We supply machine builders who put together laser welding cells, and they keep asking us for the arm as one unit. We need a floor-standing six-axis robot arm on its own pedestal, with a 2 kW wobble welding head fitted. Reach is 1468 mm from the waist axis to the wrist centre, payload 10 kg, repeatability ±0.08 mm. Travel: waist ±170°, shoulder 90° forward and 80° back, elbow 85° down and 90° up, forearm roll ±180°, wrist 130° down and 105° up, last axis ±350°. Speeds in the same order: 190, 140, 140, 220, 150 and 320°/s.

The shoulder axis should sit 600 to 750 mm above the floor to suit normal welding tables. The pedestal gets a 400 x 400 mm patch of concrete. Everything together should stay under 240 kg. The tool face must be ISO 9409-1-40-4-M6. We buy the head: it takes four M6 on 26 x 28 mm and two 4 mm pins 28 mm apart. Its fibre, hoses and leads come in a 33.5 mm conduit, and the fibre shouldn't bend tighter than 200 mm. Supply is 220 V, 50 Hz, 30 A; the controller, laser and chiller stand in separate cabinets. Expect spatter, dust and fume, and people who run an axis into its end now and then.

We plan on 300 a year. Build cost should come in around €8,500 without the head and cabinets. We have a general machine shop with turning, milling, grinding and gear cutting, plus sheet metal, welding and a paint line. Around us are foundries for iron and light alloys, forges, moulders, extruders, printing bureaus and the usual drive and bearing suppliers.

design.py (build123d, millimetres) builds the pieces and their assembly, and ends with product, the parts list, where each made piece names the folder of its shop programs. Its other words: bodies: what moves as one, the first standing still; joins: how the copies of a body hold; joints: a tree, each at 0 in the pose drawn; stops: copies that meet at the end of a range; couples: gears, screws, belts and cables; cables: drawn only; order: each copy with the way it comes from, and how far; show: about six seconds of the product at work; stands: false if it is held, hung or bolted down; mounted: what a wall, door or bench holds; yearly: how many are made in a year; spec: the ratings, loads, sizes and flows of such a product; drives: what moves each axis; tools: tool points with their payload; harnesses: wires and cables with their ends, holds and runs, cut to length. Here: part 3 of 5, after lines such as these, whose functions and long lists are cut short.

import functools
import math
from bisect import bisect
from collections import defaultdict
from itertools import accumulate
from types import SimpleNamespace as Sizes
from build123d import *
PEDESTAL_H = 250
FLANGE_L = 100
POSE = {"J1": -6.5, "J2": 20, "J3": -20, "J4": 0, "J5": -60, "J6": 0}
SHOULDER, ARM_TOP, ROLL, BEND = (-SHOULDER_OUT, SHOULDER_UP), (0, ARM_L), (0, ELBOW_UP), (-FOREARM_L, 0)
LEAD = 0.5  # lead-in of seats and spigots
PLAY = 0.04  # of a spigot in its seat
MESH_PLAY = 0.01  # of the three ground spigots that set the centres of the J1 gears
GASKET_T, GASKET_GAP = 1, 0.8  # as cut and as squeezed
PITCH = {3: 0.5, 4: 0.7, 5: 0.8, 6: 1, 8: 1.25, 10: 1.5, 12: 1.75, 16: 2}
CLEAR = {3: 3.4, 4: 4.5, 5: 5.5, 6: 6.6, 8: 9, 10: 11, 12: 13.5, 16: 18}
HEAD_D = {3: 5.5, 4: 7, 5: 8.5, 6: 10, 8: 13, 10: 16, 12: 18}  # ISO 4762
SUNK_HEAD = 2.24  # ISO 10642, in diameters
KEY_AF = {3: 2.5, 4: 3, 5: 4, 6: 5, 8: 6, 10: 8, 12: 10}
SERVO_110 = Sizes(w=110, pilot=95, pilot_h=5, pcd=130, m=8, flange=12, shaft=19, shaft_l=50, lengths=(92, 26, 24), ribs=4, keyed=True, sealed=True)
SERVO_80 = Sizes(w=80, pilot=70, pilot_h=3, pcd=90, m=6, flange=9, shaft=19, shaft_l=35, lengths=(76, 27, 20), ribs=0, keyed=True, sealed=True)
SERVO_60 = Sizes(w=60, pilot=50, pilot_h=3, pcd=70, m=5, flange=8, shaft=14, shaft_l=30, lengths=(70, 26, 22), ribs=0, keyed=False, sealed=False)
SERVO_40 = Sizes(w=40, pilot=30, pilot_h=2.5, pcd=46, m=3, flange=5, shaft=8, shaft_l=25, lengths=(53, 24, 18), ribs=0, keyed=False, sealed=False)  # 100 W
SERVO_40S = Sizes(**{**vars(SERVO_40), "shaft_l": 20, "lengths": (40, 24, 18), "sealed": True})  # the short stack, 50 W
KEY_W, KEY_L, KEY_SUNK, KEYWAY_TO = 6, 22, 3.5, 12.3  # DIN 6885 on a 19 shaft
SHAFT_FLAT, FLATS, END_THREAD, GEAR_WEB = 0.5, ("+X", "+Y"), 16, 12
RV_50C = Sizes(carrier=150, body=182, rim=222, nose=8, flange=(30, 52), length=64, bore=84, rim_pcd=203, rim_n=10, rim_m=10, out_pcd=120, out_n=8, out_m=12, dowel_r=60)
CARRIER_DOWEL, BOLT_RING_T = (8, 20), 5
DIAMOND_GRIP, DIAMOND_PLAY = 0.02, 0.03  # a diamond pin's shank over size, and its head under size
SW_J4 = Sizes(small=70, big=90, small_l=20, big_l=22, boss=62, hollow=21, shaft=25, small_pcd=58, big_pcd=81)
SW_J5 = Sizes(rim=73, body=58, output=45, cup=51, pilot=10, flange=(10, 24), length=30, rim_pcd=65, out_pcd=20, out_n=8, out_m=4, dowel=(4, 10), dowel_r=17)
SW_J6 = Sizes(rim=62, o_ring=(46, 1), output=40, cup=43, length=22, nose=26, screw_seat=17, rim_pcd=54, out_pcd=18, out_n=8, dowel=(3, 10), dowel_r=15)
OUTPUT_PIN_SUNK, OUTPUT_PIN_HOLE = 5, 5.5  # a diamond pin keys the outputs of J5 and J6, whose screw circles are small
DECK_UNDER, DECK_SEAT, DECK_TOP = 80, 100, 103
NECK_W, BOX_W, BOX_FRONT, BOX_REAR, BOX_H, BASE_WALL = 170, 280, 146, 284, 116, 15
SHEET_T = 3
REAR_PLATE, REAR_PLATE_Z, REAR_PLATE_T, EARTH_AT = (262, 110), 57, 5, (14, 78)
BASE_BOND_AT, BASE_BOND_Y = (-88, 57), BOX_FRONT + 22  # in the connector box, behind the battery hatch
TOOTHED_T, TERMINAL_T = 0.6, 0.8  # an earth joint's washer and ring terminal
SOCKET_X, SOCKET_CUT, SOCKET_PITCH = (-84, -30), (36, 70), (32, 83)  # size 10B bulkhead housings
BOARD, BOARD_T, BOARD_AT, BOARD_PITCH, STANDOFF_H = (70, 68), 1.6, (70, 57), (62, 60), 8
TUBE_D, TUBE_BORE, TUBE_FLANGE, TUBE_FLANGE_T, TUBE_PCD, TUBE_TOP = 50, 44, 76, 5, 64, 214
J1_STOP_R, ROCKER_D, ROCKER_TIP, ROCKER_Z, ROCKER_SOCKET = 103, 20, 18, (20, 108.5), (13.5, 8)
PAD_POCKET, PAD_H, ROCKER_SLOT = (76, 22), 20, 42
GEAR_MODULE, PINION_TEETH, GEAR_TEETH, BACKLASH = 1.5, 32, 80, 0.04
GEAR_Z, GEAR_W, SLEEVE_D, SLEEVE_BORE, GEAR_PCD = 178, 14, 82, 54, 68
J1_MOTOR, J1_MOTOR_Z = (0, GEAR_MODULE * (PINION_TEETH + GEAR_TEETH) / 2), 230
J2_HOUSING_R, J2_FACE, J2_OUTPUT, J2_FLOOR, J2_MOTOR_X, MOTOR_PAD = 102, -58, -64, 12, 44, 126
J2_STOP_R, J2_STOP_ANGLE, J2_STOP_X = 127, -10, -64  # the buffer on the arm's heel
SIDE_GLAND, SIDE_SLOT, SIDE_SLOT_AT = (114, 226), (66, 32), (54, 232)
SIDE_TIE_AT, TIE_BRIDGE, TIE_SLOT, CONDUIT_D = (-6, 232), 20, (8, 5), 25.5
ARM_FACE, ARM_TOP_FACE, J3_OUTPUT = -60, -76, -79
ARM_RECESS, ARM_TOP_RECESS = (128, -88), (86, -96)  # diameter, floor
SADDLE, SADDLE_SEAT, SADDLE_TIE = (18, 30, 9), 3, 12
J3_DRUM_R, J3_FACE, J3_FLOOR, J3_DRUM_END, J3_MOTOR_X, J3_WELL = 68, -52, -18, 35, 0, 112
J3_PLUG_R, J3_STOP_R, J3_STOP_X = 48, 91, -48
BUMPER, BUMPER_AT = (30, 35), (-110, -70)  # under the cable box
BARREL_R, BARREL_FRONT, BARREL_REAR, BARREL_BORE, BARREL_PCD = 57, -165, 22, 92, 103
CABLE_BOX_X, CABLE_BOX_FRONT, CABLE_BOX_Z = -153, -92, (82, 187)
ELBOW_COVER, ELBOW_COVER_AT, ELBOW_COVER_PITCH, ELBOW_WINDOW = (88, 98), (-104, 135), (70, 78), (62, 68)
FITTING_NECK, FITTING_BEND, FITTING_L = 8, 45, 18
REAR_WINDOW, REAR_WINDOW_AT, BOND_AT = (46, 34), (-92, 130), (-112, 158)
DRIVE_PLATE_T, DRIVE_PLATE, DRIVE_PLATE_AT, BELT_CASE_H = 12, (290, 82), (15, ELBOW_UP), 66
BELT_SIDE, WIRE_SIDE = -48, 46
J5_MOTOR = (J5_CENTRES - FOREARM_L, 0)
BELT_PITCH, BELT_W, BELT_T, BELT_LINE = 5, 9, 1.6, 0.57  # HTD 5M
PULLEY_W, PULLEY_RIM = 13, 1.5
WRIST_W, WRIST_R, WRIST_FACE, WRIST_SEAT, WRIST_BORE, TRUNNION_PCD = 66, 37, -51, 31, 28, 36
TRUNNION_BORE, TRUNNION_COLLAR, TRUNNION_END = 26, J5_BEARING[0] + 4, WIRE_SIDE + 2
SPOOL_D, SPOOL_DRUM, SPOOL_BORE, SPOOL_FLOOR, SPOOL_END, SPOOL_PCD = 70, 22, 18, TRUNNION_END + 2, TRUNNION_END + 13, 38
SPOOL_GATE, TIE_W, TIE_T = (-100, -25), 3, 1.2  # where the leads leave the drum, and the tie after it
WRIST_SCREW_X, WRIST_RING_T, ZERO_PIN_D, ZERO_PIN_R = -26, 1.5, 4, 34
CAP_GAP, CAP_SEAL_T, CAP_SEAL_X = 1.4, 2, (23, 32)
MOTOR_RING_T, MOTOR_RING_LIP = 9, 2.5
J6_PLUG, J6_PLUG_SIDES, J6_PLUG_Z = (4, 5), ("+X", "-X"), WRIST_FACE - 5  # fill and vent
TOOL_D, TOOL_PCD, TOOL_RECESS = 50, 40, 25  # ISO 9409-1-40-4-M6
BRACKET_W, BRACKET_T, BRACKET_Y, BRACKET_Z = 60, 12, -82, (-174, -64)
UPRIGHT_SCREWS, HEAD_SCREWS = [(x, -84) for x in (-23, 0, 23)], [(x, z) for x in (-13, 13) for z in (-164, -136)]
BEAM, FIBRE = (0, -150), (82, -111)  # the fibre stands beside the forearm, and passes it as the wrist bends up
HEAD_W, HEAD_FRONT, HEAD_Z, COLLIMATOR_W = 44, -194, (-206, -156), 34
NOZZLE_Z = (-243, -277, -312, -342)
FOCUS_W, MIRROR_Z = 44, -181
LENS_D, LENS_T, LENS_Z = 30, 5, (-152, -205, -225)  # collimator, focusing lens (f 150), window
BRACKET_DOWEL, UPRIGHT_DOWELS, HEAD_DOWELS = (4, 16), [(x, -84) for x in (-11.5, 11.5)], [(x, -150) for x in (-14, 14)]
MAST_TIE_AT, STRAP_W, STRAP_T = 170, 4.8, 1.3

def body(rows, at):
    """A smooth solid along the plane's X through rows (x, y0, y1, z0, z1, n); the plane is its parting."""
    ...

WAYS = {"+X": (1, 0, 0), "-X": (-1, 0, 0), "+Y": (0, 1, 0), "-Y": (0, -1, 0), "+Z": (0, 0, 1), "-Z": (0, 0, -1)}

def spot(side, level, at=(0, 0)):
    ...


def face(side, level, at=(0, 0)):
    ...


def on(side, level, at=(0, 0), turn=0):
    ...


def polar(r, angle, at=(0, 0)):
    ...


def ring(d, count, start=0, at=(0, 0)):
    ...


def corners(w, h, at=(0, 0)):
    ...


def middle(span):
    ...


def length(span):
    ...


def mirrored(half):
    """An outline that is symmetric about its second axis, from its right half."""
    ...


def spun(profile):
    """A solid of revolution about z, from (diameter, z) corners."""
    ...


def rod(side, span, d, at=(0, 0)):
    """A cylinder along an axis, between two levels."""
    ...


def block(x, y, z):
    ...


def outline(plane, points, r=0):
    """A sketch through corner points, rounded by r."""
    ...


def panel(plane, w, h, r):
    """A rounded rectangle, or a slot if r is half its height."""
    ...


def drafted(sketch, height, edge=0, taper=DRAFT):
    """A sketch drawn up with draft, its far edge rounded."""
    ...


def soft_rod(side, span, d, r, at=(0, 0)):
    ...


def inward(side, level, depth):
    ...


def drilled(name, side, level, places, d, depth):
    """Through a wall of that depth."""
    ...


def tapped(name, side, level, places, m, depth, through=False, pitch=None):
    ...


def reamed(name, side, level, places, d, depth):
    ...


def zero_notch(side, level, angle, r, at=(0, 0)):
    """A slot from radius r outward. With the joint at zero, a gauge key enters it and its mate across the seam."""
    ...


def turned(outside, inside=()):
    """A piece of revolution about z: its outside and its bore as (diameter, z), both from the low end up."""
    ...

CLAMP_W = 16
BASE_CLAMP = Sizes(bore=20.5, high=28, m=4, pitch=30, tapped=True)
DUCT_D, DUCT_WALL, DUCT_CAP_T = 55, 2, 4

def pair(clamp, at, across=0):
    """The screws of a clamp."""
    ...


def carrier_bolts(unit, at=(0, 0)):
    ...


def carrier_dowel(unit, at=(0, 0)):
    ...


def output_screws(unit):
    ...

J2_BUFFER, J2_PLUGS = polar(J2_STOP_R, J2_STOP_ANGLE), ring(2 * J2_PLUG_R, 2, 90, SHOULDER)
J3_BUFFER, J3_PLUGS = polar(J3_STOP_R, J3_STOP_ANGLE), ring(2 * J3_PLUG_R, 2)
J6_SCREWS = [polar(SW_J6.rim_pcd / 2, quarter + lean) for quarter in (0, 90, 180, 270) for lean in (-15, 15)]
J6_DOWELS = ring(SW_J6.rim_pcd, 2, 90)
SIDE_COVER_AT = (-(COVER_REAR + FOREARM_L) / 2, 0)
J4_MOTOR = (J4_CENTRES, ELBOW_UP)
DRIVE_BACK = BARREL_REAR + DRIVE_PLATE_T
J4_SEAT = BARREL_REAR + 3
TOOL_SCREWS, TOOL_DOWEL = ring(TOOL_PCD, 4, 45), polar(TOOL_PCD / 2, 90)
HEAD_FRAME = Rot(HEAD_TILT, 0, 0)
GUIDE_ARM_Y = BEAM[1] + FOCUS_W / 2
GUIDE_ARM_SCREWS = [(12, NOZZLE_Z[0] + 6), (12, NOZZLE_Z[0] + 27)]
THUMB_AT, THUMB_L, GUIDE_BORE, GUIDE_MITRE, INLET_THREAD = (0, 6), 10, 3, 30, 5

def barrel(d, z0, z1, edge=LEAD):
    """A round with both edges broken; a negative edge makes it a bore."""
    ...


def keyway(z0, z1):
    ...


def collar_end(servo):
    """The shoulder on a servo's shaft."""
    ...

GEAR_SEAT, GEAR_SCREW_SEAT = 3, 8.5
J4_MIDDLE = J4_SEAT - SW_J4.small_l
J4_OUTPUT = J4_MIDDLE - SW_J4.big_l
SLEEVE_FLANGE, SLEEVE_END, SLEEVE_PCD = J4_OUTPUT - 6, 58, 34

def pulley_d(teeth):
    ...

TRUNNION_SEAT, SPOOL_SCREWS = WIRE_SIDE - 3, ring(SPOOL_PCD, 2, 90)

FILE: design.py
def make_wire_spool():
    """It turns with the wrist. The twist servo's leads are tied to its drum, and wind round it like a clock spring as the wrist bends."""
    under, skirt = WIRE_SIDE + 0.6, TRUNNION_COLLAR + 0.4
    with BuildPart() as spool:
        add(spun([(SPOOL_BORE, SPOOL_FLOOR), (SPOOL_BORE + 2, TRUNNION_END), (skirt, TRUNNION_END), (skirt, under + LEAD), (skirt + 1, under), (SPOOL_D, under), (SPOOL_D, under + 1), (SPOOL_D - 6, SPOOL_FLOOR),
                  (SPOOL_DRUM, SPOOL_FLOOR), (SPOOL_DRUM, SPOOL_END), (SPOOL_BORE, SPOOL_END)]))
        extrude(outline(Plane.XY.offset(SPOOL_FLOOR), [(0, 0), *(polar(SPOOL_DRUM, angle) for angle in SPOOL_GATE)]), SPOOL_END - SPOOL_FLOOR, mode=Mode.SUBTRACT)
        fillet(spool.edges().filter_by(Axis.Z).filter_by_position(Axis.Y, -SPOOL_DRUM / 2, -1), 0.8)
        for z in (SPOOL_FLOOR, SPOOL_END - TIE_T):
            add(block((0, SPOOL_DRUM), (-TIE_W / 2, TIE_W / 2), (z, z + TIE_T)), mode=Mode.SUBTRACT)
        with Locations(*(on("+Z", SPOOL_FLOOR, at) for at in SPOOL_SCREWS)):
            CounterSinkHole(CLEAR[3] / 2, SUNK_HEAD * 3 / 2, 3, 90)
        bores([(0, -ZERO_PIN_R)], ZERO_PIN_D + 1, under, SPOOL_FLOOR)
    return spool.part


RING_FACE = WRIST_FACE - MOTOR_RING_T
J6_PORTS = [on(side, inward(side, 0, -WRIST_W / 2), (0, J6_PLUG_Z)) for side in J6_PLUG_SIDES]
J6_PORT = Sizes(m=J6_PLUG[0], thread=J6_PLUG[1] + 2, core=3.3, deep=(WRIST_W - SERVO_40S.pilot) / 2 + 2)


def make_motor_ring():
    """It closes the twist reducer's grease chamber: its lip centres the reducer, its face bears on that one's O-ring, and the servo's threads are blind."""
    lip = RING_FACE - MOTOR_RING_LIP
    with BuildPart() as piece:
        turned(barrel(WRIST_W, lip, WRIST_FACE),
               [(SW_J6.rim + 1, lip), (SW_J6.rim, lip + LEAD), (SW_J6.rim, RING_FACE), (SERVO_40.pilot, RING_FACE),
                (SERVO_40.pilot, WRIST_FACE - LEAD), (SERVO_40.pilot + 1, WRIST_FACE)])
        tapped("servo", "+Z", WRIST_FACE, ring(SERVO_40.pcd, 4, 45), 3, 6)
        with Locations(*J6_PORTS):
            add([rod("Z", (-J6_PORT.deep, 0), J6_PORT.core), rod("Z", (-J6_PORT.thread, 1), J6_PORT.m)], mode=Mode.SUBTRACT)
        zero_notch("+Z", WRIST_FACE, 90, WRIST_W / 2 - 3)
        drilled("reducer screws", "+Z", WRIST_FACE, J6_SCREWS, CLEAR[3], MOTOR_RING_T)
        reamed("dowels", "+Z", WRIST_FACE, J6_DOWELS, 3, 5)
    return piece.part


J6_OUTPUT, TOOL_WEB = RING_FACE - SW_J6.nose, 9.5 - FLANGE_L


def make_tool_flange():
    top = J6_OUTPUT + 2
    with BuildPart() as flange:  # ISO 9409-1-40-4-M6
        turned(barrel(TOOL_D, -FLANGE_L, top),
               [(TOOL_RECESS + 1, -FLANGE_L), (TOOL_RECESS, LEAD - FLANGE_L), (TOOL_RECESS, TOOL_WEB), (10, TOOL_WEB), (10, J6_OUTPUT), (SW_J6.output, J6_OUTPUT),
                (SW_J6.output, top - LEAD), (SW_J6.output + 1, top)])
        drilled("output screws", "-Z", TOOL_WEB, output_screws(SW_J6), CLEAR[3], J6_OUTPUT - TOOL_WEB)
        tapped("tool screws", "-Z", -FLANGE_L, TOOL_SCREWS, 6, 9.5)
        reamed("tool dowel", "-Z", -FLANGE_L, [TOOL_DOWEL], 6, 6)
        reamed("output dowel", "+Z", J6_OUTPUT, [carrier_dowel(SW_J6)], SW_J6.dowel[0], OUTPUT_PIN_SUNK)
        zero_notch("+Z", top, 90, TOOL_D / 2 - 3)
    return flange.part


def make_centring_ring():
    with BuildPart() as piece:
        turned(barrel(TOOL_RECESS - PLAY, 0, 8.5), barrel(16, 0, 8.5, -LEAD))
    return piece.part


# The nozzle's three lengths screw into each other with fine threads of pitch 1.
NOZZLE_THREADS, SPIGOT_L, SOCKET_L = (24, 20, 14), 8, 10


def nozzle_length(long, top, bottom, male, female):
    """z = 0 is its shoulder."""
    with BuildPart() as tube:
        turned([(bottom - 1, -long), (bottom, LEAD - long), (top, -3), (top, 0), (male, 0), (male, SPIGOT_L - 0.7), (male - 1.4, SPIGOT_L)],
               [(female + 0.6, -long), (female + 0.6, 2 - long), (female, 2 - long), (female, SOCKET_L - long), (female - 1, SOCKET_L - long),
                (female - 1, SPIGOT_L - 0.3), (female - 0.4, SPIGOT_L)])
    return tube.part


def make_upper_nozzle():
    return nozzle_length(length(NOZZLE_Z[:2]), 28, 24, *NOZZLE_THREADS[:2])


def make_lower_nozzle():
    return nozzle_length(length(NOZZLE_Z[1:3]), 24, 20, *NOZZLE_THREADS[1:])


def make_nozzle_tip():
    long, male = length(NOZZLE_Z[2:]), NOZZLE_THREADS[2]
    with BuildPart() as tip:
        turned([(8.5, -long), (18, -3), (18, 0), (male, 0), (male, SPIGOT_L - 0.7), (male - 1.4, SPIGOT_L)], [(7, -long), (7, 14 - long), (11, SPIGOT_L)])
    return tip.part


# ================================================================ standard parts
def hexagon(af, z0, z1, mode=Mode.ADD):
    extrude(outline(Plane.XY.offset(z0), ring(af / math.cos(math.pi / 6), 6)), z1 - z0, mode=mode)


def shank(m, long):
    return [(0, -long), (0.8 * m, -long), (m, 0.1 * m - long), (m, 0)]


def thread(m, start, end, male=False, pitch=None):
    return {"male": male, "d": m, "pitch": pitch or PITCH[m], "from": start, "to": end}


def tapped_holes(m, places, z0, z1, side="Z"):
    return [thread(m, spot("+" + side, z0, at), spot("+" + side, z1, at)) for at in places]


def stud(m, long, pitch=None):
    return [thread(m, (0, 0, 0), (0, 0, -long), True, pitch)]


def bores(places, d, z0, z1, side="Z"):
    add([rod(side, (z0, z1), d, at) for at in places], mode=Mode.SUBTRACT)


@functools.cache
def screw(standard, m, long):
    with BuildPart() as piece:
        if standard == "ISO4762":
            add(spun([*shank(m, long), (HEAD_D[m], 0), (HEAD_D[m], 0.9 * m), (HEAD_D[m] - 0.2 * m, m), (0, m)]))
            hexagon(KEY_AF[m], 0.45 * m, m, Mode.SUBTRACT)
        elif standard == "ISO7380":
            add(spun([*shank(m, long), (1.9 * m, 0), (1.9 * m, 0.08 * m), (1.6 * m, 0.32 * m), (0.9 * m, 0.55 * m), (0, 0.55 * m)]))
            hexagon(0.62 * m, 0.2 * m, m, Mode.SUBTRACT)
        elif standard == "ISO10642":
            add(spun([*shank(m, long)[:-1], (m, (1 - SUNK_HEAD) * m / 2), (SUNK_HEAD * m, 0), (0, 0)]))
            hexagon(0.66 * m, -0.4 * m, 0, Mode.SUBTRACT)
        elif standard == "ISO4017":
            add(spun([*shank(m, long), (0, 0)]))
            hexagon(1.5 * m, 0, 0.625 * m)
        else:
            add(spun([*shank(m, long), (0, 0)]))
            hexagon(m / 2, -0.4 * long, 0, Mode.SUBTRACT)
    return piece.part


@functools.cache
def nut(m, af, high):
    with BuildPart() as piece:
        hexagon(af, 0, high)
        bores([(0, 0)], m, 0, high)
    return piece.part


@functools.cache
def collar(bore, outside, z0, z1):
    """Washers and the rings of bearings."""
    return spun([(bore, z0), (outside, z0), (outside, z1), (bore, z1)])


def toothed_washer():
    with BuildPart() as piece:
        add(collar(5.3, 10, 0, TOOTHED_T))
        bores(ring(9.4, 10), 1.4, 0, TOOTHED_T)
    return piece.part


@functools.cache
def dowel(d, long):
    return spun([(0, 0), *barrel(d, 0, long, d / 10), (0, long)])


def diamond_pin(d, long):
    """Its lower half is pressed in. The upper is its head, relieved along x, so that it clocks a piece which something else centres."""
    land, half = d / 10, long / 2
    with BuildPart() as pin:
        extrude(outline(Plane.XY, mirrored([(land, -d / 2), (0.4 * d, 0), (land, d / 2)])), long)
        add(dowel(d - DIAMOND_PLAY, long), mode=Mode.INTERSECT)
        add(dowel(d + DIAMOND_GRIP, long) & rod("Z", (0, half - 0.5), d + 1))
    return pin.part


@functools.cache
def o_ring(bore, cord):
    with BuildPart() as piece:
        Torus((bore + cord) / 2, cord / 2)
    return piece.part


def lip_seal(shaft, outside, wide):
    return spun([(shaft + 1, 0), (outside, 0), (outside + 0.3, 1), (outside + 0.3, wide - 1), (outside, wide), (outside - 3, wide), (outside - 3, 2), (shaft + 4, 2), (shaft + 3, wide - 1), (shaft - 0.4, wide - 2)])


def bearing_rings(bore, outside, wide):
    """The inner ring carries the row of balls, drawn as a band."""
    third, a, b = (outside - bore) / 3, 0.25 * wide, 0.75 * wide
    inner = spun([(bore, 0), (bore + third, 0), (bore + third, a), (outside - third + 1, a), (outside - third + 1, b), (bore + third, b), (bore + third, wide), (bore, wide)])
    outer = spun([(outside, 0), (outside - third, 0), (outside - third, a - 0.03), (outside - third + 1.06, a - 0.03), (outside - third + 1.06, b + 0.03),
                  (outside - third, b + 0.03), (outside - third, wide), (outside, wide)])
    return inner, outer


SPACER_THREADS = stud(3, 5) + tapped_holes(3, [(0, 0)], STANDOFF_H, 2)


def spacer():
    with BuildPart() as piece:
        add(spun([*shank(3, 5), (0, 0)]))
        hexagon(5.5, 0, STANDOFF_H)
        bores([(0, 0)], 3, 2, STANDOFF_H)
    return piece.part


def guide_ring():
    with BuildPart() as piece:
        add(spun([*shank(5, 8), (10, 0), (7, 5), (0, 5)]))
        with Locations(Pos(0, 0, 20) * Rot(0, 90, 0)):
            Torus(17, 1.8)
    return piece.part


def tie_saddle():
    """The tie passes under its bridge."""
    w, long, high = SADDLE
    with BuildPart() as piece:
        extrude(panel(face("+Z", 0, (0, SADDLE_TIE / 2)), w, long, 3), high)
        add(block((-w, w), (SADDLE_TIE - 3, SADDLE_TIE + 3), (SADDLE_SEAT - 1, SADDLE_SEAT + 1)), mode=Mode.SUBTRACT)
        bores([(0, 0)], CLEAR[5], 0, high)
        bores([(0, 0)], 11, SADDLE_SEAT, high)
    return piece.part


def gland():
    """M32, shut by its blanking plug."""
    with BuildPart() as piece:
        add(spun([(24, -11), (32, -11), (32, 9), (38, 24), (36, 30), (28, 34), (22, 34), (22, 28), (0, 28), (0, 20), (24, 20)]))
        hexagon(40, 0, 5)
        hexagon(40, 9, 24)
        bores([(0, 0)], 23.9, -1, 19)
    return piece.part


FITTING_KNEE = Pos(0, 0, FITTING_NECK) * Rot(0, -FITTING_BEND, 0)


def conduit_fitting():
    """Its slit neck snaps in behind the wall."""
    with BuildPart() as piece:
        add(spun([(0, -17), (30.5, -17), (33.2, -11), (33.2, -10.2), (31.9, -10.2), (31.9, 0), (37, 0), (37, 4), (35, 5), (35, FITTING_NECK + 4), (28, FITTING_NECK + 10), (0, FITTING_NECK + 10)]))
        with Locations(FITTING_KNEE):
            add(rod("Z", (1, FITTING_L), 33))
            add(rod("Z", (0, FITTING_L), CONDUIT_D), mode=Mode.SUBTRACT)
        bores([(0, 0)], 26, -17, FITTING_NECK + 7)
        bores([(0, 0)], 29, -17, 0)
        add([block((-20, 20), (-1, 1), (-17, -1)), block((-1, 1), (-20, 20), (-17, -1))], mode=Mode.SUBTRACT)
    return piece.part


def thumb_screw():
    with BuildPart() as piece:
        add(spun([*shank(4, THUMB_L), *barrel(13, 0, 6), (0, 6)]))
        bores(ring(14, 16), 1.8, 0, 6)
    return piece.part


def bumper():
    d, high = BUMPER
    return spun([*shank(8, 10), (d, 0), (d, high - 1), (d - 2, high), (0, high)])


def stop_pad():
    """A little longer than its room beside the rocker."""
    with BuildPart() as piece:
        extrude(panel(Plane.XY, PAD_L, PAD_POCKET[1], 10), PAD_H)
    return piece.part


PAD_L = (PAD_POCKET[0] - ROCKER_D) / 2 + 0.4


def cap_seal():
    """Sponge tape on the wrist's crown, which the cap squeezes."""
    return collar(2 * (WRIST_R - CAP_GAP), 2 * (WRIST_R - CAP_GAP + CAP_SEAL_T), 0, length(CAP_SEAL_X)) & block((-50, 50), (0, 50), (0, 50))


def grommet():
    return spun([(12, -15), (15, -15), (17.5, -12.5), (17.5, -12), (16.3, -12), (16.3, 0), (20, 0), (18, 3), (12, 3)])


def duct_cap():
    """It closes round the loom's jacket; the clamp above keeps it in."""
    bore, plug = BASE_CLAMP.bore, DUCT_D - 2 * DUCT_WALL + 0.3
    return spun([(bore, 0), (plug - 8, 0), (plug - 8, -10), (plug - 2, -10), (plug, -8), (plug, 0), (DUCT_D, 0), (DUCT_D - 2, DUCT_CAP_T), (bore, DUCT_CAP_T)])


def slot_grommet():
    w, h = SIDE_SLOT
    with BuildPart() as piece:
        for z, grow, t in ((-1.5, 5, 1.5), (0, 0, SHEET_T), (SHEET_T, 2, 1.5)):
            extrude(panel(Plane.XY.offset(z), w + grow, h + grow, h), t)
        extrude(panel(Plane.XY, w - 4, h - 4, h), 5, both=True, mode=Mode.SUBTRACT)
    return piece.part


CLAMP_SEAT, CLAMP_THREAD = 8, 10


def clamp_block(clamp):
    # Its hinged lid latches over the bundle and squeezes it; drawn shut, as one piece
    with BuildPart() as piece:
        Box(clamp.pitch + 2.4 * clamp.m, CLAMP_W, clamp.high + clamp.bore / 2 + 3, align=(Align.CENTER, Align.CENTER, Align.MIN))
        fillet(piece.edges().filter_by(Axis.Y).group_by(Axis.Z)[-1], 4)
        with Locations(on("+Y", 0, (0, clamp.high))):
            add(spun([(0, -CLAMP_W / 2), *barrel(clamp.bore, -CLAMP_W / 2, CLAMP_W / 2, -1), (0, CLAMP_W / 2)]), mode=Mode.SUBTRACT)
        if clamp.tapped:
            bores(pair(clamp, (0, 0)), clamp.m, 0, CLAMP_THREAD)
        else:
            bores(pair(clamp, (0, 0)), CLEAR[clamp.m], 0, CLAMP_SEAT)
            bores(pair(clamp, (0, 0)), HEAD_D[clamp.m] + 0.4, CLAMP_SEAT, 80)
    return piece.part


CLIP_BORE, CLIP_H, CLIP_T = 7.5, 5.4, 2


def wire_clip():
    with BuildPart() as piece:
        add(rod("X", (-5, 5), 2 * CLIP_H, (10, CLIP_H + 0.1)))
        add(block((-5, 5), (-5, 10), (0, CLIP_T)))
        bores([(10, CLIP_H + 0.1)], CLIP_BORE, -5, 5, "X")
        bores([(0, 0)], CLEAR[4], 0, CLIP_T)
    return piece.part


def cable_tie(bar, d):
    """Drawn tight round a flat bar (width, span) and the bundle that lies on it."""
    level = bar[1][1] + d / 2
    with BuildPart() as piece:
        with BuildSketch(Plane.YZ):
            with Locations((0, middle(bar[1]))):
                Rectangle(bar[0], length(bar[1]))
            with Locations((0, level)):
                Circle(d / 2)
            held = make_hull()
            offset(amount=STRAP_T)
            add(held, mode=Mode.SUBTRACT)
        extrude(amount=STRAP_W / 2, both=True)
        with Locations((0, 0, level + d / 2 + 3)):
            Box(8, 8, 5.5)
    return piece.part


def belt(teeth, centres):
    """From a pulley at the origin to one on +x; its teeth lie in the grooves and aren't drawn."""
    with BuildPart() as piece:
        with BuildSketch(Plane.XY.offset((PULLEY_W - BELT_W) / 2)):
            for grow, mode in ((BELT_T, Mode.ADD), (0.01, Mode.SUBTRACT)):
                r0, r1 = (pulley_d(n) / 2 + grow for n in teeth)
                angle, far = math.degrees(math.acos((r0 - r1) / centres)), (centres, 0)
                with BuildLine():
                    ThreePointArc(polar(r0, angle), (-r0, 0), polar(r0, -angle))
                    Line(polar(r0, -angle), polar(r1, -angle, far))
                    ThreePointArc(polar(r1, -angle, far), polar(r1, 0, far), polar(r1, angle, far))
                    Line(polar(r1, angle, far), polar(r0, angle))
                make_face(mode=mode)
        extrude(amount=BELT_W, dir=(0, 0, 1))
    return piece.part


# ================================================================ servos: flange on z = 0, shaft along +z, sockets toward +y
def servo_levels(servo):
    return [-z for z in accumulate(servo.lengths)]


def servo_section(servo, z):
    """The corners are cut away for the flange's screws; the 60 frame is square again behind its stator."""
    with BuildSketch(Plane.XY.offset(z)) as shell:
        Rectangle(servo.w, servo.w)
        if servo is not SERVO_60 or z > -servo.lengths[0]:
            across = servo.pcd - HEAD_D[servo.m] - 2
            Rectangle(across, across, rotation=45, mode=Mode.INTERSECT)
        fillet(shell.vertices(), servo.w / 16)
    return shell.sketch


def servo_sockets(servo):
    """The mouths of the power socket and of the encoder's."""
    a, b, c = servo_levels(servo)
    if servo.w == SERVO_40.w:
        return [(0, servo.w / 2, a - 6), (0, servo.w / 2, a - 16)]
    if servo is SERVO_110:
        return [(0, servo.w / 2 + 12, (a + b) / 2), (0, servo.w / 2 + 6, (b + c) / 2 + 1)]
    return [(0, servo.w / 2 + 3, a + 18), (0, servo.w / 2 + 1, (b + c) / 2 + 1)]


def servo_bearing_sizes(servo):
    return round(2.2 * servo.shaft), round(0.6 * servo.shaft)


def servo_bearing(servo):
    outside, wide = servo_bearing_sizes(servo)
    return collar(servo.shaft + 3.06, outside, -wide, 0)


def servo_seal(servo, sunk=0.5):
    """The lip seal in the pilot of a servo that faces grease"""
    return collar(servo.shaft + 3, servo.shaft + 16, -1.5, servo.pilot_h - sunk)


def servo_bearing_places(servo, places):
    return [place * Pos(0, 0, z) for place in places for z in (-2, servo_bearing_sizes(servo)[1] - servo.lengths[0])]


def pilot_seal(servo):
    """Bore and cord of the O-ring on a pilot that closes a grease chamber."""
    cord = 2 if servo.pilot_h > 4 else 1
    return servo.pilot - 1.5 * cord, cord


def stator(servo):
    end, (outside, wide) = servo_levels(servo)[0], servo_bearing_sizes(servo)
    pilot = servo.pilot - (MESH_PLAY if servo is SERVO_110 else PLAY)
    with BuildPart() as piece:
        extrude(servo_section(servo, -servo.flange), end + servo.flange)
        if servo.ribs:
            with BuildSketch(Plane.XY.offset(-servo.flange - 5)):
                with PolarLocations(servo.w / 2, 4):
                    with GridLocations(1, 14, 1, servo.ribs - 1):
                        Rectangle(7, 5)
            extrude(amount=end + servo.flange + 9, mode=Mode.SUBTRACT)
        extrude(panel(Plane.XY, servo.w, servo.w, 0.11 * servo.w), -servo.flange)
        add(spun([(0, 0), (pilot, 0), (pilot, servo.pilot_h - 0.4), (servo.pilot - 0.8, servo.pilot_h), (0, servo.pilot_h)]))
        if servo.sealed:
            (bore, cord), z = pilot_seal(servo), servo.pilot_h / 2
            add([collar(bore, servo.pilot + 1, z - 0.7 * cord, z + 0.7 * cord), servo_seal(servo, sunk=0)], mode=Mode.SUBTRACT)
        add(spun([(0, 9), (servo.shaft + 4, 9), (servo.shaft + 4, -2), (outside, -2), (outside, -2 - wide), (0.56 * servo.w, -2 - wide), (0.56 * servo.w, end + wide),
                  (outside, end + wide), (outside, end), (0, end)]), mode=Mode.SUBTRACT)
        bores(ring(servo.pcd, 4, 45), CLEAR[servo.m], -servo.flange, 0)
        if servo in (SERVO_80, SERVO_60):
            socket_boss(servo, 0)
    return piece.part


def socket_boss(servo, which):
    _, y, z = servo_sockets(servo)[which]
    d = ((20, 14) if servo is SERVO_110 else (16, 11))[which]
    add(rod("Y", (0.4 * servo.w, y), d, (0, z)))
    bores([(0, z)], d - 4, y - 1, y, "Y")


def key_span(servo):
    return servo.shaft_l - 3 - KEY_L, servo.shaft_l - 3


def shaft_flats(d, z0, z1):
    beyond = (d / 2 - SHAFT_FLAT, d)
    for x, y in ((beyond, (-d, d)), ((-d, d), beyond)):
        add(block(x, y, (z0, z1)), mode=Mode.SUBTRACT)


def rotor(servo):
    """Shaft, magnets, brake disc and code disc"""
    (a, b, _), wide, d, neck = servo_levels(servo), servo_bearing_sizes(servo)[1], servo.shaft - 0.02, servo.shaft + 3
    shoulder = collar_end(servo) if servo.keyed else servo.pilot_h
    with BuildPart() as piece:
        add(spun([(0, b - 6), (0.45 * servo.w, b - 6), (0.45 * servo.w, b - 4), (neck, b - 4), (neck, b + 3), (0.6 * servo.w, b + 3), (0.6 * servo.w, b + 6), (neck, b + 6),
                  (neck, a + wide + 0.1), (neck + 3, a + wide + 0.1), (0.53 * servo.w, a + wide + 3), (0.53 * servo.w, -5 - wide), (neck + 3, -2.1 - wide), (neck, -2.1 - wide),
                  (neck, shoulder), (d, shoulder), (d, servo.shaft_l - LEAD), (d - 1, servo.shaft_l), (0, servo.shaft_l)]))
        if servo.keyed:
            extrude(panel(face("+X", servo.shaft / 2 - KEY_SUNK, (0, middle(key_span(servo)))), KEY_W, KEY_L, KEY_W / 2), KEY_W, mode=Mode.SUBTRACT)
            bores([(0, 0)], 6, servo.shaft_l - 16, servo.shaft_l)
        else:
            shaft_flats(servo.shaft, shoulder + 1, servo.shaft_l)
    return piece.part


def brake(servo):
    a, b, _ = servo_levels(servo)
    with BuildPart() as piece:
        extrude(servo_section(servo, a), b - a)
        chamfer(piece.edges().filter_by(Axis.Z, reverse=True), servo.w / 100)
        add(spun([(0, a), (servo.shaft + 6, a), (servo.shaft + 6, b + 6.3), (0.64 * servo.w, b + 6.3), (0.64 * servo.w, b + 2.7), (servo.shaft + 6, b + 2.7),
                  (servo.shaft + 6, b), (0, b)]), mode=Mode.SUBTRACT)
        if servo is SERVO_110:
            socket_boss(servo, 0)
        if servo.w == SERVO_40.w:
            for (_, y, z), (deep, half) in zip(servo_sockets(servo), ((6, 3.6), (3, 2.3))):
                add(block((-5.2, 5.2), (y - deep, y + 1), (z - half, z + half)), mode=Mode.SUBTRACT)
    return piece.part


def encoder(servo):
    _, b, c = servo_levels(servo)
    with BuildPart() as piece:
        if servo is SERVO_60:
            extrude(servo_section(servo, b), c - b)
        else:
            add(rod("Z", (c, b), 0.92 * servo.w))
        fillet(piece.edges().group_by(Axis.Z)[0], servo.w / 22)
        bores([(0, 0)], 0.62 * servo.w, c + 3, b)
        if servo.w > SERVO_40.w:
            socket_boss(servo, 1)
    return piece.part


SERVOS = {110: SERVO_110, 80: SERVO_80, 60: SERVO_60, 40: SERVO_40, "40S": SERVO_40S}


def shaft_key():
    with BuildPart() as piece:
        extrude(panel(Plane.YZ, KEY_W, KEY_L, KEY_W / 2), KEY_W)
    return piece.part


def key_place(servo):
    return Pos(servo.shaft / 2 - KEY_SUNK, 0, middle(key_span(servo)))


# ================================================================ cycloidal reducers: output face on z = 0, motor toward +z
MAIN_BEARING_W = 10


def main_bearing_levels(unit):
    return unit.nose + 8, unit.length - MAIN_BEARING_W - 5


def main_bearing(unit):
    return collar(unit.carrier - 10, unit.carrier + 8, 0, MAIN_BEARING_W)


def case_seal(unit):
    return collar(unit.carrier, unit.carrier + 8, unit.nose, unit.nose + 6)


def case_o_ring_level(unit):
    return unit.flange[1] + 5


def cycloid_case(unit, holes):
    d, (f0, f1), z = unit.body - (MESH_PLAY if unit is RV_50C else PLAY), unit.flange, case_o_ring_level(unit)
    with BuildPart() as piece:
        add(spun([(unit.carrier + 1, unit.nose), (d, unit.nose), (d, f0), *barrel(unit.rim, f0, f1), (d, f1), (d, z - 1.4), (unit.body - 3, z - 1.4), (unit.body - 3, z + 1.4),
                  (d, z + 1.4), (d, unit.length - 1), (d - 2, unit.length), (unit.carrier + 1, unit.length)]))
        add([case_seal(unit), *(Pos(0, 0, level) * main_bearing(unit) for level in main_bearing_levels(unit))], mode=Mode.SUBTRACT)
        bores(holes, CLEAR[unit.rim_m], f0, f1)
    return piece.part


def cycloid_carrier(unit):
    """The output, with the cranks and lobed discs that it holds."""
    with BuildPart() as piece:
        add(spun([(0, 0), *barrel(unit.carrier - PLAY, 0, unit.length - 1), (0, unit.length - 1)]))
        add([collar(unit.carrier - 10.06, unit.body, z - 0.03, z + MAIN_BEARING_W + 0.03) for z in main_bearing_levels(unit)], mode=Mode.SUBTRACT)
        bores(carrier_bolts(unit), unit.out_m, 0, 2 * unit.out_m)
        bores([carrier_dowel(unit)], CARRIER_DOWEL[0], 0, 12)
        if unit is RV_50C:
            bores([(0, 0)], TUBE_D + 0.1, 0, 20)
            bores([(0, 0)], SLEEVE_D + 0.06, 19.9, unit.length)
            bores([(0, 0)], SLEEVE_D + 12.06, 23.97, 36.03)
        else:
            bores([(0, 0)], unit.bore, 6, unit.length)
    return piece.part


SLEEVE_TOP = GEAR_Z + GEAR_SEAT - DECK_SEAT


def input_sleeve():
    d = SLEEVE_D - MESH_PLAY
    with BuildPart() as piece:
        add(spun([(SLEEVE_BORE, 20), (d, 20), (d, 24), (SLEEVE_D + 12, 24), (SLEEVE_D + 12, 36), (d, 36), (d, SLEEVE_TOP - LEAD), (d - 1, SLEEVE_TOP), (SLEEVE_BORE, SLEEVE_TOP)]))
        bores(ring(GEAR_PCD, 6), 5, SLEEVE_TOP - 13, SLEEVE_TOP)
    return piece.part


def input_gear(servo, end):
    """Drawn on its servo's shaft."""
    start, tip = collar_end(servo), servo.shaft_l
    with BuildPart() as piece:
        add(spun([(servo.shaft + 1, start), (32, start), (32, tip + 14), (22, tip + 19), (22, end), (11, end), (11, tip + GEAR_WEB), (CLEAR[6], tip + GEAR_WEB), (CLEAR[6], tip + 2),
                  (servo.shaft, tip + 2), (servo.shaft, start + LEAD)]))
        keyway(start, tip + 2)
    return piece.part

# ================================================================ strain wave reducers
def roll_reducer():
    """Circular spline, crossed roller bearing, flexspline with the output ring, and hollow wave generator; z is the elbow's y."""
    u, back, mid, front = SW_J4, J4_SEAT, J4_MIDDLE, J4_OUTPUT
    rollers = collar(60, 74, mid - 11, mid - 3)
    with BuildPart() as spline:
        add(spun([(49, mid - 14), (66, mid - 14), (66, mid + 0.5), *barrel(u.small - PLAY, mid + 0.5, back), (30.06, back), (30.06, back - 8), (49, back - 8)]))
        add(rollers, mode=Mode.SUBTRACT)
        bores(ring(u.small_pcd, 8, 22.5), 4, back - 9, back)
    with BuildPart() as output:
        add(spun([(20, front - 3), (u.boss - 1, front - 3), (u.boss - PLAY, front - 2.5), (u.boss - PLAY, front), *barrel(u.big, front, mid), (67, mid), (67, mid - 15),
                  (48.8, mid - 15), (48.8, back - 9), (48, back - 9), (48, mid - 15), (u.shaft + 0.06, mid - 15), (u.shaft + 0.06, front + 1), (20, front + 1)]))
        add(collar(60, 74.06, mid - 11.03, mid - 2.97), mode=Mode.SUBTRACT)
        bores(ring(u.big_pcd, 8, 22.5), CLEAR[4], front, mid)
        bores(ring(SLEEVE_PCD, 4), 3, front - 3, front + 4)
    with BuildPart() as wave:
        d, end = u.shaft - 0.02, ROLL_PULLEY_Y + PULLEY_W + 1
        add(spun([(u.hollow, front + 1.1), (d, front + 1.1), (d, mid - 2), (47.9, mid - 2), (47.9, back - 10), (34, back - 10), (34, back - 8.1), (30, back - 8.1),
                  (30, ROLL_PULLEY_Y), (d, ROLL_PULLEY_Y), (d, end - LEAD), (d - 1, end), (u.hollow, end)]))
        shaft_flats(u.shaft, ROLL_PULLEY_Y + 1, end)
    return Sizes(case=spline.part, rollers=rollers, output=output.part, wave=wave.part)


ROLL_PULLEY_Y, BEND_PULLEY_X = DRIVE_BACK + 6, -WRIST_SEAT - SW_J5.length - 0.5


def flat_strain_wave(output, nose, cup, deep):
    """The output flange with its flexspline cup, from z = 0 up, and the crossed roller bearing round it."""
    d, floor = output - PLAY, nose + 7
    part = spun([(0, 0), (d - 1, 0), (d, LEAD), (d, nose + 1.47), (output - 4.06, nose + 1.47), (output - 4.06, nose + 5.53), (d, nose + 5.53), (d, floor - 0.5),
                 (cup, floor - 0.5), (cup, floor + deep), (cup - 1, floor + deep), (cup - 1, floor), (0, floor)])
    return part, collar(output - 4, output + 5, nose + 1.5, nose + 5.5)


def bend_reducer():
    """Its input shaft runs in bearings of its own, in the cover and in the output."""
    u, (f0, f1) = SW_J5, SW_J5.flange
    cup, rollers = flat_strain_wave(u.output, 3, u.cup, f1 - f0 - 1)
    end = -BEND_PULLEY_X + PULLEY_W - WRIST_SEAT - 0.5
    with BuildPart() as case:
        add(spun([(u.output + 1, 3), (u.body, 3), (u.body, f0), *barrel(u.rim - PLAY, f0, f1), (u.body - 1, f1), (u.body - 1, u.length), (10.06, u.length), (10.06, f1 - 0.5),
                  (u.cup + 0.2, f1 - 0.5), (u.cup + 0.2, f0 - 0.7), (u.output + 1, f0 - 0.7)]))
        add(rollers, mode=Mode.SUBTRACT)
        bores(ring(u.rim_pcd, 8, 22.5), CLEAR[3], f0, f1)
    with BuildPart() as output:
        add(cup)
        add(spun([(0, -4), (u.pilot - 1, -4), (u.pilot - 0.01, LEAD - 4), (u.pilot - 0.01, 0), (0, 0)]))
        bores(output_screws(u), 4, 0, 8.6)
        bores([carrier_dowel(u)], u.dowel[0], 0, OUTPUT_PIN_HOLE)
        bores([(0, 0)], 8.06, f0 - 4, f0)
    with BuildPart() as wave:
        d = SERVO_40.shaft - 0.02
        add(spun([(0, f0 - 3.9), (8, f0 - 3.9), (8, f0 + 4), (u.cup - 1.1, f0 + 6), (u.cup - 1.1, f1 - 1), (14, f1 - 0.6), (10, f1 - 0.6), (10, u.length + 0.5), (d, u.length + 0.5),
                  (d, end - LEAD), (d - 1, end), (0, end)]))
        shaft_flats(SERVO_40.shaft, u.length + 2, end)
    return Sizes(case=case.part, rollers=rollers, output=output.part, wave=wave.part)


WAVE_SCREW_Z = 21
WAVE_THREADS = [hole for side in FLATS for hole in tapped_holes(3, [(0, WAVE_SCREW_Z)], -8, -4, side[1])]


def twist_seal():
    """The lip seal outside the crossed rollers."""
    nose = SW_J6.nose - SW_J6.length
    return collar(SW_J6.output - PLAY, SW_J6.output + 4, nose, nose + 1.2)


def twist_reducer():
    u, nose, (bore, cord) = SW_J6, SW_J6.nose - SW_J6.length, SW_J6.o_ring
    cup, rollers = flat_strain_wave(u.output, nose, u.cup, 7)
    with BuildPart() as case:
        add(spun([(u.output + 1, nose), *barrel(u.rim - PLAY, nose, u.nose), (u.cup + 0.2, u.nose), (u.cup + 0.2, nose + 6.3), (u.output + 1, nose + 6.3)]))
        add([rollers, twist_seal(), collar(bore - 0.7 * cord, bore + 2.1 * cord, u.nose - 0.8 * cord, u.nose)], mode=Mode.SUBTRACT)
        bores(J6_SCREWS, CLEAR[3], 0, u.nose)
        bores(J6_SCREWS, 6, 0, u.nose - u.screw_seat)
    with BuildPart() as output:
        add(cup)
        bores(output_screws(u), 3, 0, 7)
        bores([carrier_dowel(u)], u.dowel[0], 0, OUTPUT_PIN_HOLE)
    with BuildPart() as wave:
        top = WRIST_FACE - J6_OUTPUT - SERVO_40S.pilot_h  # its hub stops on the shaft's shoulder
        add(spun([(0, nose + 9), (u.cup - 1.1, nose + 9), (u.cup - 1.1, nose + 14), (22, nose + 14.4), (16, nose + 14.4), (16, top), (0, top)]))
        bores([(0, 0)], SERVO_40S.shaft, 0, top)
        for side in FLATS:
            bores([(0, WAVE_SCREW_Z)], 3, 0, -10, side)
    return Sizes(case=case.part, rollers=rollers, output=output.part, wave=wave.part)


# ================================================================ sockets and the welding head
SOCKET_FLANGE, SOCKET_DEPTH = 6, 22


def bulkhead_socket():
    with BuildPart() as piece:
        extrude(panel(Plane.XY, 43, 93, 4), SOCKET_FLANGE)
        extrude(panel(Plane.XY, 43, 73, 5), 28)
        extrude(panel(Plane.XY.offset(28), 36, 66, 3), -14, mode=Mode.SUBTRACT)
        extrude(panel(Plane.XY, 34, 64, 3), -SOCKET_DEPTH)
        add([rod("X", (-25, 25), 6, (y, 18)) for y in (-22, 22)])
        bores(corners(*SOCKET_PITCH), CLEAR[4], 0, SOCKET_FLANGE)
    return piece.part


HEAD_BACK = BRACKET_Y - BRACKET_T
COLLIMATOR_TOP, QBH_TOP, FIBRE_TOP = -118, -26, 24
CAMERA_W, CAMERA_Z, CAMERA_LID = 42, (-74, -38), 4
DRAWER_Z, DRAWER_CASE_Z = (-230, -220), (-232, -213)
DRIVE_BOX, TERMINAL_BOX = ((-20, 20), (HEAD_FRONT + 1, -170), -86, 11), ((-20, 10), (-134, -106), -100)
WATER_PORTS, WATER_Z, VIDEO_SOCKET = [(34, FIBRE[1] - 5), (52, FIBRE[1] - 5)], HEAD_Z[1] + 12, (-8, 4)
MIRROR_ROOM = (-16, FIBRE[0] + 13), (FIBRE[1] - 12, FIBRE[1] + 12), (MIRROR_Z - 11, MIRROR_Z + 12)
SPLITTER_ROOM = (-16, 16), (BEAM[1] - 16, FIBRE[1]), (MIRROR_Z - 13, MIRROR_Z + 13)
# Lids, with a screw in each corner: face, level, place, size
HEAD_LIDS = [("-Y", HEAD_FRONT, (0, MIRROR_Z + 3), (34, 36)), ("-X", -HEAD_W / 2, (-160, MIRROR_Z + 6), (52, 30)), ("+X", HEAD_W / 2, (-160, MIRROR_Z + 3), (52, 36)),
             ("-Y", FIBRE[1] - COLLIMATOR_W / 2, (60, MIRROR_Z + 1), (64, 36)), ("-Y", FIBRE[1] - COLLIMATOR_W / 2, (FIBRE[0], -137), (24, 28))]
# Caps and screw heads: face, level, places, diameter, height
HEAD_CAPS = [("-X", -HEAD_W / 2, [(-163, MIRROR_Z + 6)], 9, 3), ("+X", FIBRE[0] + COLLIMATOR_W / 2, [(FIBRE[1] - 9, -140)], 6, 7),
             ("+X", FIBRE[0] + COLLIMATOR_W / 2, [(FIBRE[1], MIRROR_Z)], 22, 2), ("-Y", BEAM[1] - FOCUS_W / 2, ring(18, 2, 0, (0, middle(DRAWER_CASE_Z))), 7, 3)]
FOCUS_KNOB = (-148, -198)
GALVO_D, GALVO_L = 14, 16
GALVOS = [on("-Y", FIBRE[1], (FIBRE[0], MIRROR_Z), 45), on("+Z", MIRROR_Z, (BEAM[0], FIBRE[1]), 45)]
GAS_PORT = (BEAM[1], NOZZLE_Z[0] + SPIGOT_L + 1.5)  # between the window and the nozzle
QBH_PORTS, QBH_PORT_Z = ring(31, 2, 90), QBH_TOP + 13
HEAD_THREADS = [*tapped_holes(6, HEAD_SCREWS, HEAD_BACK, HEAD_BACK - 11, "Y"), *tapped_holes(3, GUIDE_ARM_SCREWS, GUIDE_ARM_Y, GUIDE_ARM_Y - 7, "Y"),
                *tapped_holes(5, [GAS_PORT], FOCUS_W / 2, FOCUS_W / 2 - 6, "X"),
                *tapped_holes(5, WATER_PORTS, WATER_Z, WATER_Z - 8), thread(NOZZLE_THREADS[0], (*BEAM, NOZZLE_Z[0] + 2), (*BEAM, NOZZLE_Z[0] + SOCKET_L), pitch=1)]


def nozzle_threads(k):
    end = NOZZLE_Z[k + 1] - NOZZLE_Z[k]
    return [thread(NOZZLE_THREADS[k], (0, 0, SPIGOT_L), (0, 0, 0), True, 1), *(thread(d, (0, 0, end), (0, 0, end + SOCKET_L), pitch=1) for d in NOZZLE_THREADS[k + 1:k + 2])]


def knurled(d, z0, z1, count):
    """A ring or knob with straight flutes, about z."""
    with BuildPart() as piece:
        add(spun([(0, z0), *barrel(d, z0, z1), (0, z1)]))
        bores(ring(d + 0.6, count, 180 / count), 2, z0, z1)
    return piece.part


def mirror_housing():
    """The beam comes down the collimator, crosses behind on the two wobble mirrors, and goes forward to the splitter. Its underside tapers toward the focus section."""
    (low, high), half, side = HEAD_Z, HEAD_W / 2, COLLIMATOR_W / 2
    profile = [(HEAD_FRONT, high), (HEAD_FRONT, low + 7), (HEAD_FRONT + 16, low), (HEAD_BACK - 20, low), (HEAD_BACK, low + 14), (HEAD_BACK, high)]
    plan = [(-half, HEAD_BACK), (-half, HEAD_FRONT), (half, HEAD_FRONT), (half, FIBRE[1] - side), (FIBRE[0] + side, FIBRE[1] - side), (FIBRE[0] + side, HEAD_BACK)]
    front = [(-half, high), (-half, low + 5), (4 - half, low), (FIBRE[0] + side - 9, low), (FIBRE[0] + side, low + 9), (FIBRE[0] + side, high)]
    with BuildPart() as piece:
        extrude(outline(Plane.XY.offset(low), plan, 4), high - low)
        extrude(outline(Plane.YZ, profile), 200, both=True, mode=Mode.INTERSECT)
        extrude(outline(Plane.XZ, front), 300, both=True, mode=Mode.INTERSECT)
        chamfer(piece.edges().group_by(Axis.Z)[-1], 0.8)
    return piece.part


def focus_section():
    """A fluted focus ring, the eight-sided case of the window's drawer, and a cone down to the nozzle's lock ring."""
    low, high = DRAWER_CASE_Z
    with BuildPart() as piece:
        with BuildSketch(Plane.XY.offset(low)) as case:
            Rectangle(FOCUS_W, FOCUS_W)
            chamfer(case.vertices(), 4.5)
        extrude(amount=high - low)
        chamfer(piece.edges().filter_by(Axis.Z, reverse=True), 1.5)
        add(knurled(FOCUS_W - 2, high + 1, HEAD_Z[0] - 1, 30))
        add(spun([(0, NOZZLE_Z[0] + 3), (34, NOZZLE_Z[0] + 3), (FOCUS_W - 3.5, low), (36, low), (36, HEAD_Z[0]), (0, HEAD_Z[0])]))
        add(knurled(37, NOZZLE_Z[0], NOZZLE_Z[0] + 3.5, 24))
    return piece.part


def head_body():
    low, high = HEAD_Z
    (arm_x, arm_low), (_, arm_high) = GUIDE_ARM_SCREWS
    with BuildPart() as piece:
        add([mirror_housing(), Pos(*BEAM) * focus_section()])
        add(block((-18, 18), (HEAD_BACK - 12, HEAD_BACK), (high - 2, high + 30)))
        add(drafted(panel(face("+Z", high - 2, FIBRE), COLLIMATOR_W, COLLIMATOR_W, 4), COLLIMATOR_TOP - high + 2, 2, taper=0))
        extrude(panel(face("+Z", high, [middle(span) for span in zip(*WATER_PORTS)]), 34, 16, 4), WATER_Z - high)
        add(block((arm_x - 7, arm_x + 5), (GUIDE_ARM_Y - 10, GUIDE_ARM_Y), (arm_low - 4, arm_high + 3)))
        add(rod("X", (10, FOCUS_W / 2), 11, GAS_PORT))
        for side, level, at, (w, h) in HEAD_LIDS:
            extrude(panel(face(side, level, at), w, h, 3), 1)
            add([on(side, level, place) * collar(2, 4.5, 1, 2.5) for place in corners(w - 7, h - 7, at)])
        for side, level, places, d, proud in HEAD_CAPS:
            add([soft_rod(side, (inward(side, level, 2), inward(side, level, -proud)), d, 0.6, at) for at in places])
        add(on("-X", -HEAD_W / 2, FOCUS_KNOB) * knurled(14, -5, 9, 14))
        add([block(*MIRROR_ROOM), block(*SPLITTER_ROOM)], mode=Mode.SUBTRACT)
        add([place * rod("Z", (0, GALVO_L), GALVO_D) for place in GALVOS], mode=Mode.SUBTRACT)
        bores([BEAM], 22, NOZZLE_Z[0], high)
        bores([BEAM], NOZZLE_THREADS[0], NOZZLE_Z[0], NOZZLE_Z[0] + SOCKET_L)
        bores([BEAM], NOZZLE_THREADS[0] + 0.2, NOZZLE_Z[0], NOZZLE_Z[0] + 2)
        bores([BEAM], LENS_D, LENS_Z[1], LENS_Z[1] + LENS_T)
        bores([FIBRE], 22, MIRROR_Z, COLLIMATOR_TOP)
        bores([FIBRE], LENS_D, LENS_Z[0], LENS_Z[0] + LENS_T)
        add(block((-FOCUS_W / 2, 17), (BEAM[1] - 17, BEAM[1] + 17), DRAWER_Z), mode=Mode.SUBTRACT)
        bores(HEAD_SCREWS, 6, HEAD_BACK - 11, HEAD_BACK, "Y")
        bores(GUIDE_ARM_SCREWS, 3, GUIDE_ARM_Y - 7, GUIDE_ARM_Y, "Y")
        bores(WATER_PORTS, 5, high - 7, WATER_Z)
        bores([GAS_PORT], 5, FOCUS_W / 2 - 6, FOCUS_W / 2, "X")
        bores([GAS_PORT], 2.8, 0, FOCUS_W / 2, "X")
        bores(HEAD_DOWELS, BRACKET_DOWEL[0], HEAD_BACK - 8, HEAD_BACK, "Y")
        bores([(WATER_PORTS[0][1], high - 4)], 4, WATER_PORTS[0][0], WATER_PORTS[1][0], "X")
    return piece.part


def window_drawer():
    with BuildPart() as piece:
        add(block((-FOCUS_W / 2, 17), (-17, 17), DRAWER_Z))
        extrude(panel(face("-X", -FOCUS_W / 2, (0, middle(DRAWER_Z))), 38, length(DRAWER_Z) + 4, 4), 4)
        add([on("-X", -FOCUS_W / 2, (y, middle(DRAWER_Z))) * knurled(10, 2, 11, 10) for y in (-12, 12)])
        bores([(0, 0)], 22, *DRAWER_Z)
        bores([(0, 0)], LENS_D, LENS_Z[2], DRAWER_Z[1])
    return piece.part


def lens():
    return rod("Z", (0, LENS_T), LENS_D)


def wobble_motor():
    """A galvanometer with its mirror at the origin"""
    with BuildPart() as piece:
        add(spun([(0, 7), (3, 7), (3, 10), (GALVO_D, 10), (GALVO_D, GALVO_L), (0, GALVO_L)]))
        Box(22, 2, 16)
    return piece.part


def fibre_socket():
    z = COLLIMATOR_TOP
    return spun([(20, z), (24, z), (24, z + 24), (27, z + 25), (27, z + 29), (23, z + 30), (23, z + 50), (27, z + 52), (27, QBH_TOP - 18), (22, QBH_TOP - 16),
                 (22, QBH_TOP), (12, QBH_TOP), (12, z + 45)])


def fibre_plug():
    """Cooling water passes through a jacket round the fibre's end."""
    way = QBH_PORT_Z - 7
    with BuildPart() as piece:
        add(spun([(0, QBH_TOP - 30), (12, QBH_TOP - 30), (12, QBH_TOP), (17, QBH_TOP), (17, FIBRE_TOP - 14), (11, FIBRE_TOP), (0, FIBRE_TOP)]))
        extrude(panel(face("-Z", QBH_PORT_Z), 12, 43, 6), 11)
        bores(QBH_PORTS, 5, way - 2, QBH_PORT_Z)
        add([collar(7, 13, way - 2, way + 25), *(rod("Y", (y / 3, y), 3, (0, way)) for _, y in QBH_PORTS)], mode=Mode.SUBTRACT)
    return piece.part


def camera_lens():
    z, top = HEAD_Z[1], CAMERA_Z[0]
    with BuildPart() as piece:
        add(spun([(0, z), (30, z), (30, z + 20), (27, z + 21), (27, z + 24), (29, z + 25), (29, top - 14), (26, top - 12), (26, top), (0, top)]))
        add([knurled(31, level, level + 12, 24) for level in (z + 28, top - 30)])
        bores([(0, 0)], 22, z, top)
    return piece.part


def lid_seams(piece, *levels):
    """Cuts the grooves where a case meets its lids."""
    for z in levels:
        whole = (piece.part & Face.make_rect(999, 999, Plane.XY.offset(z))).faces()[0]
        extrude(Face(whole.outer_wire().offset_2d(1), [whole.outer_wire().offset_2d(-0.5)]), 0.4, both=True, mode=Mode.SUBTRACT)


def camera():
    with BuildPart() as piece:
        extrude(panel(Plane.XY.offset(CAMERA_Z[0]), CAMERA_W, CAMERA_W, 4), length(CAMERA_Z))
        chamfer(piece.edges().filter_by(Axis.Z, reverse=True), 1.5)
        lid_seams(piece, CAMERA_Z[0] + CAMERA_LID, CAMERA_Z[1] - CAMERA_LID)
        add(rod("Z", (CAMERA_Z[1], CAMERA_Z[1] + 6), 10, VIDEO_SOCKET))
    return piece.part


def head_box(x, y, top, lid=0):
    with BuildPart() as piece:
        add(block(x, y, (HEAD_Z[1], top)))
        chamfer(piece.edges().group_by(Axis.Z)[-1] + piece.edges().filter_by(Axis.Z), 2)
        if lid:
            lid_seams(piece, HEAD_Z[1] + lid, top - lid)
    return piece.part


PUSH_IN_L = 18


def push_in():
    with BuildPart() as piece:
        add(spun([*shank(5, 4), (10, 0), (10, PUSH_IN_L - 3), (12, PUSH_IN_L - 3), (12, PUSH_IN_L), (0, PUSH_IN_L)]))
        hexagon(11, 0, 6)
        bores([(0, 0)], 2.5, -4, PUSH_IN_L)
    return piece.part


ELBOW_KNEE = 15


def push_in_elbow():
    """Its hose leaves along +y."""
    with BuildPart() as piece:
        add(spun([*shank(5, 4), (8, 0), (8, ELBOW_KNEE), (0, ELBOW_KNEE)]))
        hexagon(10, 0, 5)
        with Locations(on("+Y", 0, (0, ELBOW_KNEE))):
            add(spun([(0, -9), (7, -9), (10, -6), (10, PUSH_IN_L - 3), (12, PUSH_IN_L - 3), (12, PUSH_IN_L), (0, PUSH_IN_L)]))
        bores([(0, 0)], 2.5, -4, ELBOW_KNEE)
        bores([(0, ELBOW_KNEE)], 4, -2, PUSH_IN_L, "Y")
    return piece.part


# ================================================================ where everything stands
class Place:
    """A location, and the body that carries it."""

    def __init__(self, body, location):
        self.body, self.location = body, location

    def __mul__(self, further):
        return Place(self.body, self.location * further)

    def moving(self, body):
        return Place(body, self.location)

    def on(self, side, level, at=(0, 0), turn=0):
        return self * on(side, level, at, turn)

    def each(self, side, level, places):
        return [self.on(side, level, at) for at in places]

    def point(self, x=0, y=0, z=0):
        return [round(v, 3) for v in (self.location * Pos(x, y, z)).position]

    def way(self, side="+Z"):
        return [round(v, 6) for v in ((self.location * Pos(WAYS.get(side, side))).position - self.location.position).normalized()]


FLOOR = Place("base", Location())
BASE = FLOOR * Pos(0, 0, PEDESTAL_H)
TURRET = BASE.moving("turret") * Rot(0, 0, POSE["J1"])
ARM = TURRET.moving("lower arm") * Pos(0, *SHOULDER) * Rot(-POSE["J2"], 0, 0)
ELBOW = ARM.moving("elbow") * Pos(0, *ARM_TOP) * Rot(-POSE["J3"], 0, 0)
FOREARM = ELBOW.moving("forearm") * Pos(0, *ROLL) * Rot(0, -POSE["J4"], 0)
WRIST = FOREARM.moving("wrist") * Pos(0, *BEND) * Rot(-POSE["J5"] - 90, 0, 0)
TOOL = WRIST.moving("tool") * Rot(0, 0, -POSE["J6"])
TORCH = TOOL * HEAD_FRAME

J1_SERVO, J2_SERVO = TURRET.on("-Z", J1_MOTOR_Z, J1_MOTOR, -90), TURRET.on("-X", J2_MOTOR_X, SHOULDER, -90)
J3_SERVO, J4_SERVO = ELBOW.on("-X", J3_MOTOR_X), ELBOW.on("+Y", BARREL_REAR, J4_MOTOR, 180)
J5_SERVO, J6_SERVO = FOREARM.on("-X", BELT_SIDE, J5_MOTOR, -90), WRIST.on("-Z", WRIST_FACE, turn=-90)
J1_ROTOR, J2_ROTOR, J3_ROTOR, J4_ROTOR, J5_ROTOR, J6_ROTOR = (
    place.moving(f"{joint} rotor") for joint, place in zip(POSE, (J1_SERVO, J2_SERVO, J3_SERVO, J4_SERVO, J5_SERVO, J6_SERVO)))
J1_CASE, J1_CARRIER = TURRET.on("+Z", DECK_SEAT), BASE.on("+Z", DECK_SEAT)
J1_INPUT = TURRET.moving("J1 input") * Rot(0, 0, 180 / GEAR_TEETH)
J2_CASE, J2_CARRIER = TURRET.on("+X", J2_OUTPUT, SHOULDER), ARM.on("+X", J2_OUTPUT)
J3_CASE, J3_CARRIER = ELBOW.on("+X", J3_OUTPUT), ARM.on("+X", J3_OUTPUT, ARM_TOP)
J4_CASE, J4_SHAFT = ELBOW.on("+Y", 0, ROLL), FOREARM.on("+Y", 0)
J5_CASE, J6_CASE = FOREARM.on("-X", -WRIST_SEAT, BEND), WRIST.on("+Z", J6_OUTPUT)
J5_PIN, J6_PIN = WRIST.on("-X", OUTPUT_PIN_SUNK - WRIST_SEAT, carrier_dowel(SW_J5)), TOOL.on("+Z", J6_OUTPUT - OUTPUT_PIN_SUNK, carrier_dowel(SW_J6))
J4_INPUT, J5_INPUT = J4_CASE.moving("J4 input"), J5_CASE.moving("J5 input")
PULLEYS = [J4_ROTOR.on("-Z", ROLL_PULLEY_Y + PULLEY_W - BARREL_REAR, turn=-90), J4_INPUT.on("+Z", ROLL_PULLEY_Y),
           J5_ROTOR.on("+Z", BELT_SIDE - BEND_PULLEY_X), J5_INPUT.on("-Z", PULLEY_W - BEND_PULLEY_X - WRIST_SEAT, turn=-90)]
PULLEY_BORES = SERVO_60.shaft, SW_J4.shaft, SERVO_40.shaft, SERVO_40.shaft
SET_SCREWS = [place.on(side, bore / 2 - SHAFT_FLAT + 6, (0, PULLEY_W / 2)) for place, bore in zip(PULLEYS, PULLEY_BORES) for side in FLATS]
REAR = BASE.on("+Y", BOX_REAR + GASKET_GAP, turn=180)
BATTERY_HATCH = REAR.on("+Z", REAR_PLATE_T + GASKET_GAP)
STOPS = [ARM.on("+X", J2_STOP_X, J2_BUFFER), ELBOW.on("-X", J3_STOP_X, J3_BUFFER)]
ELBOW_LID, CASE_LID = ELBOW.on("-Y", CABLE_BOX_FRONT - GASKET_GAP, ELBOW_COVER_AT), ELBOW.on("+Y", DRIVE_BACK + GASKET_GAP, DRIVE_PLATE_AT)
BELT_LID, WIRE_LID = FOREARM.on("-X", BELT_SIDE - GASKET_GAP, SIDE_COVER_AT), FOREARM.on("+X", WIRE_SIDE + GASKET_GAP, SIDE_COVER_AT)
EARTH_SEATS = [REAR.on("-Z", 0, EARTH_AT, 90), ELBOW.on("+Y", DRIVE_BACK, BOND_AT), ARM.on("-X", ARM_RECESS[1], turn=-90), BASE.on("+Y", BASE_BOND_Y, BASE_BOND_AT)]
BRACKET_PINS = [*TORCH.each("+Y", BRACKET_Y - 10, UPRIGHT_DOWELS), *TORCH.each("-Y", BRACKET_Y - 2, HEAD_DOWELS)]
